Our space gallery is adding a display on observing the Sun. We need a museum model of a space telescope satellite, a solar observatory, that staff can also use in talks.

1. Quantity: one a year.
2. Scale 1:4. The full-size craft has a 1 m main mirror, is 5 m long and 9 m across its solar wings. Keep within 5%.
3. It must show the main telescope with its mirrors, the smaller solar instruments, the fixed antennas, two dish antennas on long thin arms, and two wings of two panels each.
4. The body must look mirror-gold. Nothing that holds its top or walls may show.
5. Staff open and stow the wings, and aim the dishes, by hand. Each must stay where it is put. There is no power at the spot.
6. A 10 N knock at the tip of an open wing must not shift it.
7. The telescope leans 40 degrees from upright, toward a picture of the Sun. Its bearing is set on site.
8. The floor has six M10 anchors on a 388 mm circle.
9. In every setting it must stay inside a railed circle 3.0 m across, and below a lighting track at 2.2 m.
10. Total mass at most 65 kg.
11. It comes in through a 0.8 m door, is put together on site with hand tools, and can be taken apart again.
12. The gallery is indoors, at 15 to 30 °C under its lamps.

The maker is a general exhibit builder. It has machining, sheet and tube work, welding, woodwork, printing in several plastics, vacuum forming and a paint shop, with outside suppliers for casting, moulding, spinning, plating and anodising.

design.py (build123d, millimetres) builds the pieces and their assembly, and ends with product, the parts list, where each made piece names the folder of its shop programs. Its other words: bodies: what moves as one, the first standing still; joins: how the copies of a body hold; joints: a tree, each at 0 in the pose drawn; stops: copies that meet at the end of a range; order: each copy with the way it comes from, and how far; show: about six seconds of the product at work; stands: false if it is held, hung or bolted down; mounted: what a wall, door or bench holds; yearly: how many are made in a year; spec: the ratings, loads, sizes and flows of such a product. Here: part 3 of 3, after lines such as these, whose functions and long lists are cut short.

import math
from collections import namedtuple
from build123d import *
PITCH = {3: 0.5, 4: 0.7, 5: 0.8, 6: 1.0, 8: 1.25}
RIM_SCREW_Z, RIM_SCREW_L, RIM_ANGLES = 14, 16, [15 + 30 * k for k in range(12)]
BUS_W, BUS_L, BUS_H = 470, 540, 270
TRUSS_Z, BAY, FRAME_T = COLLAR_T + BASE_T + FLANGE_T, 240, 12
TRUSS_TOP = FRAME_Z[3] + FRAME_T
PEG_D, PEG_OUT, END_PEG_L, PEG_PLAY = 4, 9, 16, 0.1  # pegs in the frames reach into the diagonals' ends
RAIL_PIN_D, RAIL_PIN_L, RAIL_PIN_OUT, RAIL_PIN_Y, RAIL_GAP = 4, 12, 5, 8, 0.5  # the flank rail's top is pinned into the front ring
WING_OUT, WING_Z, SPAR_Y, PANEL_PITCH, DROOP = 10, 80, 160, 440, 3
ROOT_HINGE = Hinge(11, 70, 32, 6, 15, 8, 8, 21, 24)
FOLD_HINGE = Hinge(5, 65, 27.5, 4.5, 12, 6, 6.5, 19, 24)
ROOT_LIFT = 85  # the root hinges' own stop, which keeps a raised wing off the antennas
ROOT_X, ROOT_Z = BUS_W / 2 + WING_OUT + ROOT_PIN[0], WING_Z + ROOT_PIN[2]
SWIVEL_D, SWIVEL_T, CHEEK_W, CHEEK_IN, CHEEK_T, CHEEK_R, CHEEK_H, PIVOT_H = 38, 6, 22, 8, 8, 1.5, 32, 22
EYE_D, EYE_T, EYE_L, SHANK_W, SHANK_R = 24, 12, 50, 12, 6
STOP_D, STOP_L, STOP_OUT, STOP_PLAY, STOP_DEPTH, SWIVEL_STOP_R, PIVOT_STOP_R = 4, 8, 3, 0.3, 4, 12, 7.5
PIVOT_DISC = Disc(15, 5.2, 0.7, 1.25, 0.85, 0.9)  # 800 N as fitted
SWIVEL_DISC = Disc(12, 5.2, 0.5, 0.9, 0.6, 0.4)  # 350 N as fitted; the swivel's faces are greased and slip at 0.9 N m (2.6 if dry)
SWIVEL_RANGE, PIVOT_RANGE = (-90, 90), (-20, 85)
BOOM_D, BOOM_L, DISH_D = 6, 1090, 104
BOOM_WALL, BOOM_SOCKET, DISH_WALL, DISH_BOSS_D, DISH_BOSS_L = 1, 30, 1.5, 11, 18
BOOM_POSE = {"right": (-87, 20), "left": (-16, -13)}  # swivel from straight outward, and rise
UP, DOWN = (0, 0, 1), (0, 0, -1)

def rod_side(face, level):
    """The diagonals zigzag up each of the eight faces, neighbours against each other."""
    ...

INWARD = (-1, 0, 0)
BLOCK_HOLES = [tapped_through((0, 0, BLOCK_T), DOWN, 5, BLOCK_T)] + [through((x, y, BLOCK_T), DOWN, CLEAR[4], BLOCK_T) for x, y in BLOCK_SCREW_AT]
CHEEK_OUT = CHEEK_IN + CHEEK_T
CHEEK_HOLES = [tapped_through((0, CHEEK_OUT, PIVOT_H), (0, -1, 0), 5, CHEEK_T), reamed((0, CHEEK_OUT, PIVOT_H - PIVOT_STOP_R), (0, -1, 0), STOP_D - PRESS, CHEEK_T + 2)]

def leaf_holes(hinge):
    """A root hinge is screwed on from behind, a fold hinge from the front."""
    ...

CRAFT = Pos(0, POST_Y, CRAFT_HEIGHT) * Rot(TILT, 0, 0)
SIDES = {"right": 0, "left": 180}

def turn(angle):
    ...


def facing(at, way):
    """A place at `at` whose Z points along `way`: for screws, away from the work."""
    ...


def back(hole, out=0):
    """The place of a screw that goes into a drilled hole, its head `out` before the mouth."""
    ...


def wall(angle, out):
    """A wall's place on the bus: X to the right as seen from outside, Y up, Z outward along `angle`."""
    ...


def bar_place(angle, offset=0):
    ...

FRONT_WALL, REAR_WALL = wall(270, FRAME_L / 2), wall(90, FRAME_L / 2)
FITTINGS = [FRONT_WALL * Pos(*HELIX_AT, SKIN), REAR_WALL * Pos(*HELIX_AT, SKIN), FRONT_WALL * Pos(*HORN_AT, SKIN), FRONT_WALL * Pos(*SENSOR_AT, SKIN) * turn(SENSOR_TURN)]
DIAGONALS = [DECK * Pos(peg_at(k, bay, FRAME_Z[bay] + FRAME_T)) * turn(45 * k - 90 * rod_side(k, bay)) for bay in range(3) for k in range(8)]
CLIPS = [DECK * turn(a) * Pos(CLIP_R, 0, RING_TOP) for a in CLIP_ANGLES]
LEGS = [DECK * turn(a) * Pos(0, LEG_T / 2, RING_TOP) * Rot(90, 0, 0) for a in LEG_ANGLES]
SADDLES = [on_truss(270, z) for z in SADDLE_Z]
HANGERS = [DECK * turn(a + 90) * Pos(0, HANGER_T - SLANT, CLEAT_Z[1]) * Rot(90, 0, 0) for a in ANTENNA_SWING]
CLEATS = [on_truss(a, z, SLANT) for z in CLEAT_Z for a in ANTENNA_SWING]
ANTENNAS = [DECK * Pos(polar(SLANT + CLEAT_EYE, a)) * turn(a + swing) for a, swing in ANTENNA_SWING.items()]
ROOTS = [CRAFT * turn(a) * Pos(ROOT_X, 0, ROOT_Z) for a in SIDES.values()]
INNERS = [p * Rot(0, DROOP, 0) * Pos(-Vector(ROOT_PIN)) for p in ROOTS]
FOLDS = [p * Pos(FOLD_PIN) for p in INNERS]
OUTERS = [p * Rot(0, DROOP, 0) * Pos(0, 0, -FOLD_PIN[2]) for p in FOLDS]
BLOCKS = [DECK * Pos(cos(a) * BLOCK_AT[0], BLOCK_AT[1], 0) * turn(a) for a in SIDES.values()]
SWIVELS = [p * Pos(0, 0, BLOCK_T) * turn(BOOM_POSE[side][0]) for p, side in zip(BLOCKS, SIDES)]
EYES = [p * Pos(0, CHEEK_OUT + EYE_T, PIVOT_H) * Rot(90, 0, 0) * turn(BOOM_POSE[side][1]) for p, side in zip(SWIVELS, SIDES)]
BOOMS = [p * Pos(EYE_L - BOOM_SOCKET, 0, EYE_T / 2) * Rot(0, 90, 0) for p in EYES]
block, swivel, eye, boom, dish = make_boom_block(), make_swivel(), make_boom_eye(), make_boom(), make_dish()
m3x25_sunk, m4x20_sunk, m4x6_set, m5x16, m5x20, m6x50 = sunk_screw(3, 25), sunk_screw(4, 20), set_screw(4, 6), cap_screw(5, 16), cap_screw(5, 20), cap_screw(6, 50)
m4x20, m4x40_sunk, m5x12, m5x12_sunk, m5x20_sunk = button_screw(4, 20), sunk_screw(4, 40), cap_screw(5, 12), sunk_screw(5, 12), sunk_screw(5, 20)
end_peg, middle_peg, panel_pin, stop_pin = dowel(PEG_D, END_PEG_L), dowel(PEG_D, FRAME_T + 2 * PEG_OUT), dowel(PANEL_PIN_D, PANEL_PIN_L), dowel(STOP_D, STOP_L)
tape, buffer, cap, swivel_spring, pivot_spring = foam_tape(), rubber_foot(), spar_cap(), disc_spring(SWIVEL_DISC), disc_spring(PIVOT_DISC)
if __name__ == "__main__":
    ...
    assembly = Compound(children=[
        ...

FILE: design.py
        *[p * back(h) * m4x20 for p in BLOCKS for h in BLOCK_HOLES[1:]],  # Block screw
        *[p * swivel for p in SWIVELS],  # Swivel
        *[p * Pos(0, 0, SWIVEL_T) * swivel_spring for p in SWIVELS],  # Swivel disc spring
        *[p * Pos(0, 0, SWIVEL_T + SWIVEL_DISC.fitted) * m5x16 for p in SWIVELS],  # Swivel screw, thread lock
        *[p * Pos(0, -SWIVEL_STOP_R, -STOP_OUT) * stop_pin for p in SWIVELS],  # Swivel stop
        *[p * back(CHEEK_HOLES[1], STOP_OUT) * Rot(180, 0, 0) * stop_pin for p in SWIVELS],  # Pivot stop
        *[p * eye for p in EYES],  # Boom eye
        *[p * facing((0, CHEEK_OUT + EYE_T, PIVOT_H), (0, 1, 0)) * pivot_spring for p in SWIVELS],  # Pivot disc spring
        *[p * facing((0, CHEEK_OUT + EYE_T + PIVOT_DISC.fitted, PIVOT_H), (0, 1, 0)) * m5x20 for p in SWIVELS],  # Pivot screw, thread lock
        *[p * boom for p in BOOMS],  # Boom
        *[p * Pos(0, 0, BOOM_L - DISH_BOSS_L) * dish for p in BOOMS],  # Dish
    ])


# ================================================================ product
STEEL, ALU, SHEET_ALU, BENT_ALU, BRASS, NYLON = "mild steel S235", "aluminium 6061-T6", "aluminium 5052-H32", "aluminium 6061-T4", "brass C360", "PA12"
PLATE_STEEL, HARD_ALU = "structural steel S355", "aluminium 7075-T6"
BLACK, PRIMER, WHITE, TRUSS, COPPER = "#2b2c2a paint", "grey paint", "#efeee8 paint", "#d9d8d0 paint", "#b98448 paint"
MADE = {
    (PLATE_STEEL, BLACK): ["Foot plate", "Foot skirt", "Head plate"],
    (STEEL, BLACK): ["Post", "Spigot"],
    (STEEL, PRIMER): ["Side rail", "Lower end rail", "Upper end rail", "Corner post", "Floor beam", "Hinge bar"],
    (PLATE_STEEL, PRIMER): ["Receiver", "Deck ring", "Gusset"],
    (SHEET_ALU, "gold"): ["Deck skin", "Side skin", "Front skin", "Rear skin", "Floor cover"],
    (SHEET_ALU, "aluminium"): ["Doubler"],
    (ALU, "gold"): ["Collar", "Root bracket"],
    (ALU, "polished aluminium"): ["Helix antenna", "Earth sensor", "Secondary mirror"],
    (ALU, "aluminium"): ["Floor ring", "Mirror spacer"],
    (BRASS, "brass"): ["Horn", "Sensor bar", "Boom block", "Swivel", "Boom eye"],
    (ALU, WHITE): ["Base ring", "Front ring"],
    (SHEET_ALU, WHITE): ["Mirror tub", "Tub flange", "Tub floor", "Tube strap"],
    (ALU, TRUSS): ["Bottom frame", "Lower frame", "Upper frame", "Top frame", "Longeron", "Side longeron", "Box longeron", "Saddle longeron", "Flank rail", "Saddle",
                   "Rear ear", "Front ear", "Finder foot", "Finder bridge", "Finder yoke", "Hanger"],
    (BENT_ALU, TRUSS): ["Diagonal"],
    (SHEET_ALU, "#4a4a47 paint"): ["Front band"],
    (ALU, "#55565a paint"): ["Box strap"],
    ("stainless steel 304", "stainless steel"): ["Band clip"],
    (HARD_ALU, "anodised aluminium"): ["Boom"],
    ("ABS", "chrome"): ["Primary mirror"],
    ("acrylic", "#eadfc6 plastic"): ["Placard"],
    (ALU, COPPER): ["Spider hub", "Spider leg", "Long tube", "Rear tube", "Rear step", "Middle tube", "Front step", "Front tube", "Flank tube", "Hood",
                    "Finder tube", "Finder nose", "Cleat"],
    ("ABS", COPPER): ["Tube plug"],
    (BENT_ALU, "#cfa468 paint"): ["Antenna rod", "Antenna brace", "Antenna strut"],
    (NYLON, WHITE): ["Large box", "Lower box", "Upper box", "Long box", "Lens cluster", "Dish"],
    (NYLON, COPPER): ["Occulter"],
    ("ABS", "#46566e plastic"): ["Inner panel", "Outer panel"],
    (ALU, BLACK): ["Inner spar", "Outer spar", "Cross bar", "Root bar"],
}
BOUGHT = {
    "ISO7380 M8x16": ["Rim screw"], "ISO4762 M8x16": ["Head screw"], "ISO4762 M6x50": ["Telescope screw"], "ISO4762 M5x12": ["Spacer screw"],
    "ISO4762 M5x16": ["Swivel screw, thread lock", "Root screw", "Wing screw"], "ISO4762 M5x20": ["Pivot screw, thread lock"],
    "ISO7380 M4x10": ["Fitting screw", "Strap screw"], "ISO7380 M4x16": ["Ear screw", "Flank screw"], "ISO7380 M4x20": ["Block screw", "Small box screw"],
    "ISO10642 M5x12": ["Fold screw"], "ISO10642 M5x20": ["Leaf screw"], "ISO10642 M4x40": ["Ring screw"],
    "ISO10642 M4x16": ["Longeron screw", "Rail screw"], "ISO10642 M4x20": ["Saddle screw"], "ISO10642 M3x25": ["Hanger screw"], "ISO4026 M4x6": ["Set screw"],
    "ISO7380 M3x6": ["Band screw"], "ISO7380 M3x8": ["Clip screw"], "ISO7380 M3x12": ["Leg screw", "Cleat screw"],
    "TAPPING 2.9x9.5": ["Edge stud"], "TAPPING 3.5x9.5": ["Cover screw"], "TAPPING 3.5x38": ["Box screw"],
    "ISO2338 8x45": ["Guide pin"], "ISO2338 6x16": ["Head dowel"], "ISO2338 6x40": ["Ring dowel"], "ISO2338 4x30": ["Middle peg"], "ISO2338 4x16": ["End peg"],
    "ISO2338 4x12": ["Saddle pin", "Rail pin"], "ISO2338 4x8": ["Swivel stop", "Pivot stop", "Panel pin"], "FOOT 20x13": ["Root buffer", "Fold buffer"],
}
PIECES = {name: {"folder": name.lower().replace(" ", "_"), "material": material, "finish": finish} for (material, finish), names in MADE.items() for name in names}
PIECES |= {name: {"bought": part} for part, names in BOUGHT.items() for name in names}
PIECES["Outer panel"]["folder"] = PIECES["Inner panel"]["folder"] = "panel"
PIECES["Spar cap"] = {"bought": "ribbed plug for rectangular tube 30 x 20 x 2", "material": "LDPE", "finish": "black plastic", "grams": 3}
PIECES["Panel tape"] = {"bought": "double-sided acrylic foam tape 19 x 1", "material": "foam", "finish": "grey plastic", "grams": 5}
PIECES |= {f"{name} disc spring": {"bought": f"disc spring DIN 2093 {disc.d} x {disc.bore} x {disc.t}", "material": "spring steel", "finish": "blackened steel", "grams": disc.grams}
           for name, disc in (("Swivel", SWIVEL_DISC), ("Pivot", PIVOT_DISC))}
LEAF_THREADS = [{"male": False, "d": h.tap, "pitch": PITCH[h.tap], "from": list(h.at), "to": [*h.at[:2], ROOT_HINGE.height]} for h in leaf_holes(ROOT_HINGE)]
for half in ("fixed", "moving"):
    PIECES[f"Root hinge {half} leaf"] = {"bought": f"constant-torque hinge {ROOT_HINGE.torque} N m with opening stop, 70 x 64, leaves tapped M5", "material": "stainless steel 304",
                                         "finish": "blackened steel", "grams": 130, "threads": LEAF_THREADS}
    PIECES[f"Fold hinge {half} leaf"] = {"bought": f"constant-torque hinge {FOLD_HINGE.torque} N m, 65 x 55, countersunk for M5", "material": "aluminium 6063-T6",
                                         "finish": "black anodised aluminium", "grams": 30}


def copies(name, first, last=None):
    return [f"{name}-{k}" for k in range(first, (last or first) + 1)]


def spot(place, *at):
    return [round(v, 4) for v in (place * Pos(*at)).position]


def way(place, direction):
    return [round(v, 6) for v in (place * Pos(*direction)).position - place.position]


def put(names, place=None, direction=UP, travel=60):
    step = {"put": [names] if isinstance(names, str) else names}
    return step if place is None else {**step, "from": way(place, direction), "travel": travel}


def each(name, places, direction=UP, travel=30, first=1):
    """One step for each copy, along its own place's direction."""
    return [put(f"{name}-{k}", place, direction, travel) for k, place in enumerate(places, first)]


def in_sets(name, places, count, direction, travel=30, first=1):
    """One step for each place, with `count` copies that go in side by side."""
    return [put(copies(name, first + count * k, first + count * (k + 1) - 1), place, direction, travel) for k, place in enumerate(places)]


def group(name, steps, place, direction=UP, travel=60):
    return [{"group": name, "steps": steps}, put("@" + name, place, direction, travel)]


def through_cage(name, face, lift):
    """A piece that comes down inside the truss, goes outward to its face, and is lowered into place."""
    place = bar_place(45 * face)
    return {"put": [name], "path": [way(place, (0, 0, lift)), way(place, (-45, 0, 0)), way(place, (0, 0, TRUSS_TOP))]}


def diagonal_step(bay, face):
    """It is stood on the peg below, and its head is swung in under the frame above."""
    place = DIAGONALS[8 * bay + face]
    swing = {"at": spot(place, 0, 0, 0), "axis": way(place, UP), "angle": -25 * rod_side(face, bay)}
    return {**through_cage(f"Diagonal-{8 * bay + face + 1}", face, PEG_OUT + 2), "turn": swing}


def longerons(name, angle, face):
    """A face's two longerons and their eight screws; `face` counts the faces from 0."""
    return [put(copies(name, 1, 2), bar_place(angle), X, 20), put(copies("Longeron screw", 8 * face + 1, 8 * face + 8), bar_place(angle), X, 25)]


def joined(kind, one, *others):
    return [[one, other, kind] for other in others]


WORLD, X, Y, BACK = Location(), (1, 0, 0), (0, 1, 0), (0, -1, 0)
FRAMES = [f"{name} frame-1" for name in ("Bottom", "Lower", "Upper", "Top")]
PEG_NAMES = [copies("End peg", 1, 8), copies("Middle peg", 1, 8), copies("Middle peg", 9, 16), copies("End peg", 9, 16)]
SPARS = copies("Inner spar", 1, 4) + copies("Outer spar", 1, 4)
JOINS = [
    # TIG welds of the stand and of the bus frame; the skirt's seam is welded from outside, and it and those under a skin are dressed flush
    *joined("weld", "Foot plate-1", "Foot skirt-1", "Post-1"), *joined("weld", "Head plate-1", "Post-1", "Spigot-1"),
    *[[f"Side rail-{k}", other, "weld"] for k in (1, 2) for other in copies("Lower end rail", 1, 2) + copies("Floor beam", 1, 2)],
    *[[f"Side rail-{k}", other, "weld"] for k in (3, 4) for other in copies("Upper end rail", 1, 2) + ["Deck ring-1", f"Gusset-{k - 2}"]],
    *[[f"Side rail-{k + level}", other, "weld"] for k in (1, 2) for level in (0, 2) for name in ("Corner post", "Hinge bar") for other in copies(name, 2 * k - 1, 2 * k)],
    *joined("weld", "Receiver-1", *copies("Floor beam", 1, 2)), *joined("weld", "Deck ring-1", *copies("Upper end rail", 1, 2)), *joined("weld", "Upper end rail-2", *copies("Gusset", 1, 2)),
    # the skins are bonded with an elastic adhesive, so that no screw shows on them; its thickness is not drawn
    *joined("glue", "Deck skin-1", *copies("Side rail", 3, 4), *copies("Upper end rail", 1, 2), "Deck ring-1", *copies("Gusset", 1, 2)),

    *[join for k in (1, 2) for join in joined("glue", f"Side skin-{k}", f"Side rail-{k}", f"Side rail-{k + 2}", *copies("Hinge bar", 2 * k - 1, 2 * k))],
    *[[skin, f"{level} end rail-{k}", "glue"] for k, skin in ((1, "Front skin-1"), (2, "Rear skin-1")) for level in ("Lower", "Upper")],
    *joined("glue", "Front skin-1", "Doubler-1", "Doubler-3", "Doubler-4"), ["Rear skin-1", "Doubler-2", "glue"],
    ["Sensor bar-1", "Earth sensor-1", "glue"], ["Head dowel-1", "Head plate-1", "press"],
    # telescope
    *joined("press", "Collar-1", *copies("Ring dowel", 1, 2)), *joined("press", "Bottom frame-1", *copies("Guide pin", 1, 2)), *joined("press", "Flank rail-1", *copies("Rail pin", 1, 2)),
    *joined("weld", "Mirror tub-1", "Tub flange-1", "Tub floor-1"), *joined("glue", "Primary mirror-1", *copies("Mirror spacer", 1, 3)),
    *[join for frame, pegs in zip(FRAMES, PEG_NAMES) for join in joined("glue", frame, *pegs)],
    *[[f"Diagonal-{8 * bay + k + 1}", PEG_NAMES[level][k], "glue"] for bay in range(3) for level in (bay, bay + 1) for k in range(8)],
    *joined("weld", "Spider hub-1", *copies("Spider leg", 1, 3)), ["Secondary mirror-1", "Spider hub-1", "glue"],
    *joined("glue", "Long tube-1", "Tube plug-1", "Lens cluster-1"), *joined("clamp", "Long tube-1", *copies("Tube strap", 1, 2)),
    *[[f"Saddle pin-{k}", f"Saddle-{k}", "press"] for k in (1, 2)],
    *joined("glue", "Rear tube-1", "Large box-1", "Rear step-1"), *joined("glue", "Middle tube-1", "Rear step-1", "Front step-1"), *joined("glue", "Front tube-1", "Front step-1", "Occulter-1"),
    *joined("glue", "Long box-1", *copies("Box strap", 1, 3), "Flank tube-1"), ["Hood-1", "Flank tube-1", "glue"],
    *[join for k in (1, 2) for join in joined("glue", f"Finder tube-{k}", "Finder foot-1", "Finder bridge-1", "Finder yoke-1", f"Finder nose-{k}")],
    *[[f"Antenna {a}-{k}", f"Antenna {b}-{k}", "weld"] for k in range(1, 5) for a, b in (("rod", "brace"), ("rod", "strut"), ("brace", "strut"))],
    # wings: TIG-welded frames, dressed flush above and below; the buffers are self-adhesive
    *[[spar, f"Cross bar-{k // 2 + 1}", "weld"] for k, spar in enumerate(SPARS)], *[[spar, f"Root bar-{k // 2 + 1}", "weld"] for k, spar in enumerate(SPARS[:4])],
    *[[spar, f"Spar cap-{k}", "press"] for k, spar in enumerate(SPARS + SPARS[4:], 1)], *[[spar, f"Panel pin-{k}", "press"] for k, spar in enumerate(SPARS, 1)],
    *[join for k, spar in enumerate(SPARS) for join in joined("glue", f"Panel tape-{k + 1}", spar, f"{'Inner' if k < 4 else 'Outer'} panel-{k % 4 // 2 + 1}")],
    *[[f"{buffer_}-{k}", f"{seat}-{k}", "glue"] for k in range(1, 5) for buffer_, seat in (("Root buffer", "Root bracket"), ("Fold buffer", "Inner spar"))],
    ["Placard-1", "Inner panel-2", "glue"],
    # booms
    *[join for k in (1, 2) for join in joined("press", f"Swivel-{k}", f"Swivel stop-{k}", f"Pivot stop-{k}") + joined("glue", f"Boom-{k}", f"Boom eye-{k}", f"Dish-{k}")],
    *[[f"{screw_} screw, thread lock-{k}", f"{nut}-{k}", "glue"] for k in (1, 2) for screw_, nut in (("Swivel", "Boom block"), ("Pivot", "Swivel"))],
]

# Nothing is latched: a boom is only swung clear of the wing, the deck or the antenna that it would meet.
CLEAR_OF_WING = {"right": {}, "left": {"left boom swivel": SWIVEL_RANGE[0] - BOOM_POSE["left"][0]}}
SWIVEL_AFTER = {"right": {}, "left": {"after": {"left boom pivot": BOOM_POSE["right"][1] - BOOM_POSE["left"][1]}}}
PIVOT_AFTER = {"right": {"after": {"right boom swivel": SWIVEL_RANGE[1] - BOOM_POSE["right"][0]}}, "left": {}}
BODIES, JOINTS, STOPS, HINGE_STEPS, WING_STEPS, BOOM_STEPS = {"craft": ["Floor ring-1"]}, [], [], [], [], []
for n, side in enumerate(SIDES, 1):
    inner, outer, tip = (2 * n - 1, 2 * n), (2 * n + 3, 2 * n + 4), (2 * n + 7, 2 * n + 8)
    wing_screws, inner_screws, outer_screws = copies("Wing screw", 4 * n - 3, 4 * n), copies("Fold screw", 4 * n - 3, 4 * n), copies("Fold screw", 4 * n + 5, 4 * n + 8)
    BODIES[f"{side} inner panel"] = [f"Inner panel-{n}", f"Edge stud-{n}", f"Root bar-{n}", f"Cross bar-{n}", *wing_screws, *inner_screws, *["Placard-1"] * (side == "left"), *[
        copy for name in ("Inner spar", "Spar cap", "Panel pin", "Panel tape", "Fold buffer", "Root hinge moving leaf", "Fold hinge fixed leaf") for copy in copies(name, *inner)]]
    BODIES[f"{side} outer panel"] = [f"Outer panel-{n}", f"Edge stud-{n + 2}", f"Cross bar-{n + 2}", *outer_screws, *copies("Outer spar", *inner), *copies("Fold hinge moving leaf", *inner),
                                     *copies("Spar cap", *outer), *copies("Spar cap", *tip), *copies("Panel pin", *outer), *copies("Panel tape", *outer)]
    BODIES[f"{side} swivel"] = [f"{name}-{n}" for name in ("Swivel", "Swivel stop", "Pivot stop", "Pivot disc spring", "Pivot screw, thread lock")]
    BODIES[f"{side} boom"] = [f"{name}-{n}" for name in ("Boom eye", "Boom", "Dish")]
    lift, fold = ROOT_LIFT + DROOP, [-DROOP, 180 - DROOP]
    swing, rise = [v - BOOM_POSE[side][0] for v in SWIVEL_RANGE], [v - BOOM_POSE[side][1] for v in PIVOT_RANGE]
    # Booms and wings keep any setting by friction. A wing is raised, and its outer panel then folds down behind the inner one, cells outward
    JOINTS += [
        {"name": f"{side} wing root", "type": "hinge", "on": "craft", "moves": f"{side} inner panel", "at": spot(ROOTS[n - 1], 0, 0, 0), "axis": way(ROOTS[n - 1], BACK),
         "range": [0, lift], "holds_by": [f"Root hinge {half} leaf-{inner[0]}" for half in ("moving", "fixed")], **({"after": CLEAR_OF_WING[side]} if CLEAR_OF_WING[side] else {})},
        {"name": f"{side} panel hinge", "type": "hinge", "on": f"{side} inner panel", "moves": f"{side} outer panel", "at": spot(FOLDS[n - 1], 0, 0, 0), "axis": way(FOLDS[n - 1], Y),
         "range": fold, "holds_by": [f"Fold hinge {half} leaf-{inner[0]}" for half in ("moving", "fixed")], "after": {**CLEAR_OF_WING[side], f"{side} wing root": lift}},
        {"name": f"{side} boom swivel", "type": "hinge", "on": "craft", "moves": f"{side} swivel", "at": spot(SWIVELS[n - 1], 0, 0, 0), "axis": way(CRAFT, UP),
         "range": swing, "holds_by": [f"Swivel-{n}", f"Boom block-{n}"], **SWIVEL_AFTER[side]},
        {"name": f"{side} boom pivot", "type": "hinge", "on": f"{side} swivel", "moves": f"{side} boom", "at": spot(EYES[n - 1], 0, 0, EYE_T), "axis": way(EYES[n - 1], UP),
         "range": rise, "holds_by": [f"Boom eye-{n}", f"Swivel-{n}"], **PIVOT_AFTER[side]},
    ]
    STOPS += [
        {"joint": f"{side} wing root", "at": 0, "between": [f"Root bar-{n}", f"Root buffer-{inner[0]}"]},
        {"joint": f"{side} wing root", "at": lift, "between": [f"Root hinge {half} leaf-{inner[0]}" for half in ("moving", "fixed")]},
        {"joint": f"{side} panel hinge", "at": fold[0], "between": [f"Spar cap-{outer[0]}", f"Spar cap-{inner[0]}"]},
        {"joint": f"{side} panel hinge", "at": fold[1], "between": [f"Outer spar-{inner[0]}", f"Fold buffer-{inner[0]}"]},
        *[{"joint": f"{side} boom swivel", "at": at, "between": [f"Swivel stop-{n}", f"Boom block-{n}"]} for at in swing],
        *[{"joint": f"{side} boom pivot", "at": at, "between": [f"Boom eye-{n}", f"Pivot stop-{n}"]} for at in rise],
    ]
    root, near, far = ROOTS[n - 1], INNERS[n - 1], OUTERS[n - 1]
    for k in inner:
        HINGE_STEPS += group(f"root hinge {k}", [put(f"Root bracket-{k}"), put([f"Root hinge {half} leaf-{k}" for half in ("fixed", "moving")], root, X, 20),
                                                 put(copies("Leaf screw", 2 * k - 1, 2 * k), root, INWARD, 25), put(f"Root buffer-{k}", root, X, 30)], root, X, 30)
    HINGE_STEPS.append({"put": copies("Root screw", 4 * n - 3, 4 * n), "path": [way(root, (-40, 0, 0)), way(root, (0, 0, -ROOT_Z))]})
    # the frames are welded and then drilled, so their hinges' holes stand true; a wing comes off at its four wing screws
    WING_STEPS += [
        *group(f"{side} inner panel", [
            put(f"Root bar-{n}"), put(copies("Inner spar", *inner), near, X, 20), put(f"Cross bar-{n}", near, DOWN, 20), put(copies("Spar cap", *inner), near, X, 20),
            put(copies("Fold buffer", *inner), near, DOWN, 10), put(copies("Panel pin", *inner), near, UP, 15), put(copies("Panel tape", *inner), near, UP, 10),
            put(f"Inner panel-{n}", near, UP, 20), put(f"Edge stud-{n}", near, INWARD, 20)], near, X, 40),
        put(wing_screws, near, X, 25),
        *group(f"{side} outer panel", [
            put(f"Cross bar-{n + 2}"), put(copies("Outer spar", *inner), far, UP, 20), put(copies("Spar cap", *outer), far, INWARD, 20), put(copies("Spar cap", *tip), far, X, 20),
            *[put([f"Fold hinge {half} leaf-{k}" for half in ("fixed", "moving")], far, DOWN, 20) for k in inner], put(outer_screws, far, DOWN, 20),
            put(copies("Panel pin", *outer), far, UP, 15), put(copies("Panel tape", *outer), far, UP, 10), put(f"Outer panel-{n}", far, UP, 20), put(f"Edge stud-{n + 2}", far, INWARD, 20)], far, X, 50),
        put(inner_screws, near, DOWN, 20),
    ]
    BOOM_STEPS += [
        put(f"Boom block-{n}", CRAFT), put(copies("Block screw", 4 * n - 3, 4 * n), CRAFT, UP, 30),
        *group(f"{side} swivel", [put(f"Swivel-{n}"), put(f"Swivel stop-{n}", CRAFT, DOWN, 15), put(f"Pivot stop-{n}", SWIVELS[n - 1], Y, 15)], CRAFT, UP, 20),
        put(f"Swivel disc spring-{n}", CRAFT, UP, 40), put(f"Swivel screw, thread lock-{n}", CRAFT, UP, 50),
        *group(f"{side} boom", [put(f"Boom eye-{n}"), put(f"Boom-{n}", BOOMS[n - 1], UP, 40), put(f"Dish-{n}", BOOMS[n - 1], UP, 30)], SWIVELS[n - 1], Y, 10),
        put(f"Pivot disc spring-{n}", SWIVELS[n - 1], Y, 10), put(f"Pivot screw, thread lock-{n}", SWIVELS[n - 1], Y, 30),
    ]

STAND_STEPS = [
    put("Floor ring-1"),
    *group("stand", [put("Foot plate-1"), put("Foot skirt-1", WORLD, DOWN, 40), put("Post-1", WORLD),
                     *group("head", [put("Head plate-1"), put("Spigot-1", CRAFT, UP, 30)], CRAFT, UP, 30), put("Head dowel-1", CRAFT, UP, 25)], WORLD, UP, 40),
    *each("Rim screw", [turn(a) for a in RIM_ANGLES], X),
]
BUS_STEPS = [
    *group("bus frame", [
        put("Receiver-1"), put(copies("Floor beam", 1, 2), CRAFT), put("Side rail-1", CRAFT, X), put("Side rail-2", CRAFT, INWARD), put(copies("Lower end rail", 1, 2), CRAFT),
        put(copies("Corner post", 1, 4), CRAFT), put(copies("Hinge bar", 1, 4), CRAFT), put(copies("Side rail", 3, 4), CRAFT), put(copies("Upper end rail", 1, 2), CRAFT),
        put("Deck ring-1", CRAFT), put(copies("Gusset", 1, 2), CRAFT)], CRAFT, UP, 30),
    put(copies("Head screw", 1, 4), CRAFT, DOWN, 30), put("Deck skin-1", CRAFT),
    *group("collar", [put("Collar-1"), put(copies("Ring dowel", 1, 2), CRAFT, UP, 35)], CRAFT), put("Base ring-1", CRAFT),
    *group("tub", [put("Mirror tub-1"), put("Tub floor-1", CRAFT, DOWN), put("Tub flange-1", CRAFT), put(copies("Mirror spacer", 1, 3), CRAFT, UP, 240),
                   put(copies("Spacer screw", 1, 3), CRAFT, DOWN, 20), put("Primary mirror-1", CRAFT, UP, 220)], CRAFT, UP, 240),
    put(copies("Ring screw", 1, 4), CRAFT, UP, 45),
]
TRUSS_STEPS = [
    # the longerons set the frames' pitch; only then are the diagonals bonded in, bay by bay
    put(FRAMES[0]), put(copies("Guide pin", 1, 2), CRAFT, DOWN, 20), put(PEG_NAMES[0], CRAFT, UP, 20), put(copies("Side longeron", 1, 2), bar_place(0), X, 20),
    *[step for level, frame in enumerate(FRAMES) for step in (
        *[put(frame, bar_place(0), INWARD, 30)] * (level > 0), put([f"Longeron screw-{level + k}" for k in (1, 5)], bar_place(0), X, 25))],
    *longerons("Longeron", 180, 1), *longerons("Box longeron", 90, 2), *longerons("Saddle longeron", 270, 3),
    *[step for bay in range(3) for k in range(8) for step in (diagonal_step(bay, k), through_cage(PEG_NAMES[bay + 1][k], k, FRAME_T + PEG_OUT + 2))],
    put("Front ring-1", CRAFT), *each("Hanger", HANGERS), put(copies("Hanger screw", 1, 8), CRAFT, UP, 35),
    *each("Cleat", CLEATS, Y), *in_sets("Cleat screw", CLEATS, 2, Y, 25),
    put(copies("Band clip", 1, 3), CRAFT), put(copies("Clip screw", 1, 3), CRAFT, UP, 30), put("Front band-1", CRAFT, UP, 60), *each("Band screw", CLIPS, X, 12),
    put("Lower box-1", bar_place(0), X), put("Upper box-1", bar_place(0), X), put(copies("Small box screw", 1, 4), bar_place(0), X, 75),
    *group("stepped tube", [put("Large box-1"), put("Rear tube-1", CRAFT), put("Rear step-1", CRAFT), put("Middle tube-1", CRAFT), put("Rear ear-1", CRAFT), put("Front step-1", CRAFT),
                            put("Front tube-1", CRAFT), put("Front ear-1", CRAFT, UP, 110), put("Occulter-1", CRAFT)], bar_place(90), X),
    put(copies("Ear screw", 1, 4), bar_place(90), X, 25), put(copies("Box screw", 1, 2), bar_place(90), BACK, 45), put(copies("Box screw", 3, 4), bar_place(90), Y, 45),
    # the flank instruments are screwed to their rail on the bench; the rail is pushed up into the front ring and held by one screw
    {"group": "flank instruments", "steps": [
        put("Long box-1"), put("Box strap-3", CRAFT), put("Flank tube-1", CRAFT), put("Finder yoke-1", CRAFT), put("Hood-1", CRAFT), put(copies("Finder tube", 1, 2), CRAFT, UP, 200),
        put(copies("Finder nose", 1, 2), CRAFT), put("Finder bridge-1", CRAFT, DOWN, 290), put("Finder foot-1", CRAFT, DOWN, 260), put("Box strap-2", CRAFT, DOWN, 170),
        put("Box strap-1", CRAFT, DOWN), put("Flank rail-1", bar_place(180), INWARD, 20), put(copies("Flank screw", 1, 6), bar_place(180), INWARD, 25), put(copies("Rail pin", 1, 2), CRAFT, UP, 15)]},
    {"put": ["@flank instruments"], "path": [way(CRAFT, (0, 0, -RAIL_PIN_OUT - 1)), way(bar_place(180), (60, 0, 0))]}, put("Rail screw-1", bar_place(180), X, 25),
    *each("Saddle", SADDLES, Y), put(copies("Saddle pin", 1, 2), SADDLES[0], Y, 40), put(copies("Saddle screw", 1, 4), SADDLES[0], Y, 30),
    *group("long tube", [put("Long tube-1"), put("Tube plug-1", CRAFT, DOWN), put("Lens cluster-1", CRAFT, UP, 90)], SADDLES[0], Y),
    put(copies("Tube strap", 1, 2), SADDLES[0], Y, 130), put(copies("Strap screw", 1, 4), SADDLES[0], Y, 20),
    *group("spider", [put("Spider hub-1"), *each("Spider leg", LEGS, X), put("Secondary mirror-1", CRAFT, DOWN)], CRAFT, UP, 170), put(copies("Leg screw", 1, 3), CRAFT, UP, 100),
]
SKIN_STEPS = [
    *each("Side skin", [wall(a, 0) for a in SIDES.values()]), *HINGE_STEPS,
    *group("front wall", [put("Front skin-1"), put("Helix antenna-1", FRONT_WALL), put("Horn-1", FRONT_WALL), put("Earth sensor-1", FRONT_WALL), put("Sensor bar-1", FITTINGS[3], X, 70),
                          *[put([f"{name}-{k}" for k in (1, 3, 4)], FRONT_WALL, DOWN, 15) for name in ("Doubler", "Fitting screw")]], FRONT_WALL),
    *group("rear wall", [put("Rear skin-1"), put("Helix antenna-2", REAR_WALL), put("Doubler-2", REAR_WALL, DOWN, 15), put("Fitting screw-2", REAR_WALL, DOWN, 15)], REAR_WALL),
    *[{"put": [f"Floor cover-{k}"], "path": [way(CRAFT, (0, 0, -12)), way(CRAFT, (s * 100, 0, 0))]} for k, s in ((1, 1), (2, -1))], put(copies("Cover screw", 1, 8), CRAFT, DOWN, 15),
]
ANTENNA_STEPS = [
    *[step for k, place in enumerate(ANTENNAS, 1) for step in (
        {"group": f"antenna {k}", "steps": [put(f"Antenna brace-{k}"), put(f"Antenna strut-{k}", place, UP, 30), put(f"Antenna rod-{k}", place, UP, 30)]},
        {"put": [f"@antenna {k}"], "path": [way(place, (0, 0, FRAME_T + 3)), way(place, (60, 0, 0))]})],
    *each("Set screw", CLEATS, Y, 12),
]

# There is no supply, motor, sensor or cable: the gallery lights the model.
product = {
    "name": "Space Solar Telescope, 1:4 museum model",
    "yearly": 1,
    "pieces": PIECES,
    "bodies": BODIES,
    "joins": JOINS,
    "joints": JOINTS,
    "stops": STOPS,
    "order": [*STAND_STEPS, *BUS_STEPS, *group("telescope", TRUSS_STEPS, CRAFT, UP, 60),
              *[{"put": [f"Telescope screw-{k}" for k in numbers], "path": [way(CRAFT, (0, 0, -BUS_H - 60)), [s * BUS_W, 0, 0]]} for s, numbers in ((1, (1, 2, 3, 7, 8)), (-1, (4, 5, 6)))],
              *SKIN_STEPS, *WING_STEPS, put("Placard-1", INNERS[1]), *ANTENNA_STEPS, *BOOM_STEPS],
    "show": [
        {"move": {"right boom swivel": 170, "right boom pivot": 20, "left boom swivel": -68, "left boom pivot": 53}, "seconds": 1.2},
        {"move": {"right wing root": 88, "left wing root": 88}, "seconds": 1},
        {"move": {"right panel hinge": 177, "left panel hinge": 177}, "seconds": 1.2},
        {"move": {"right panel hinge": 0, "left panel hinge": 0}, "seconds": 1},
        {"move": {"right wing root": 0, "left wing root": 0}, "seconds": 1},
        {"move": {"right boom swivel": 0, "right boom pivot": 0, "left boom swivel": 0, "left boom pivot": 0}, "seconds": 1.2},
    ],
    "stands": False,  # it is anchored to the floor
    "mounted": ["Floor ring-1"],  # the gallery's six M10 anchors are not drawn
    "spec": {"grams": 48000},
}
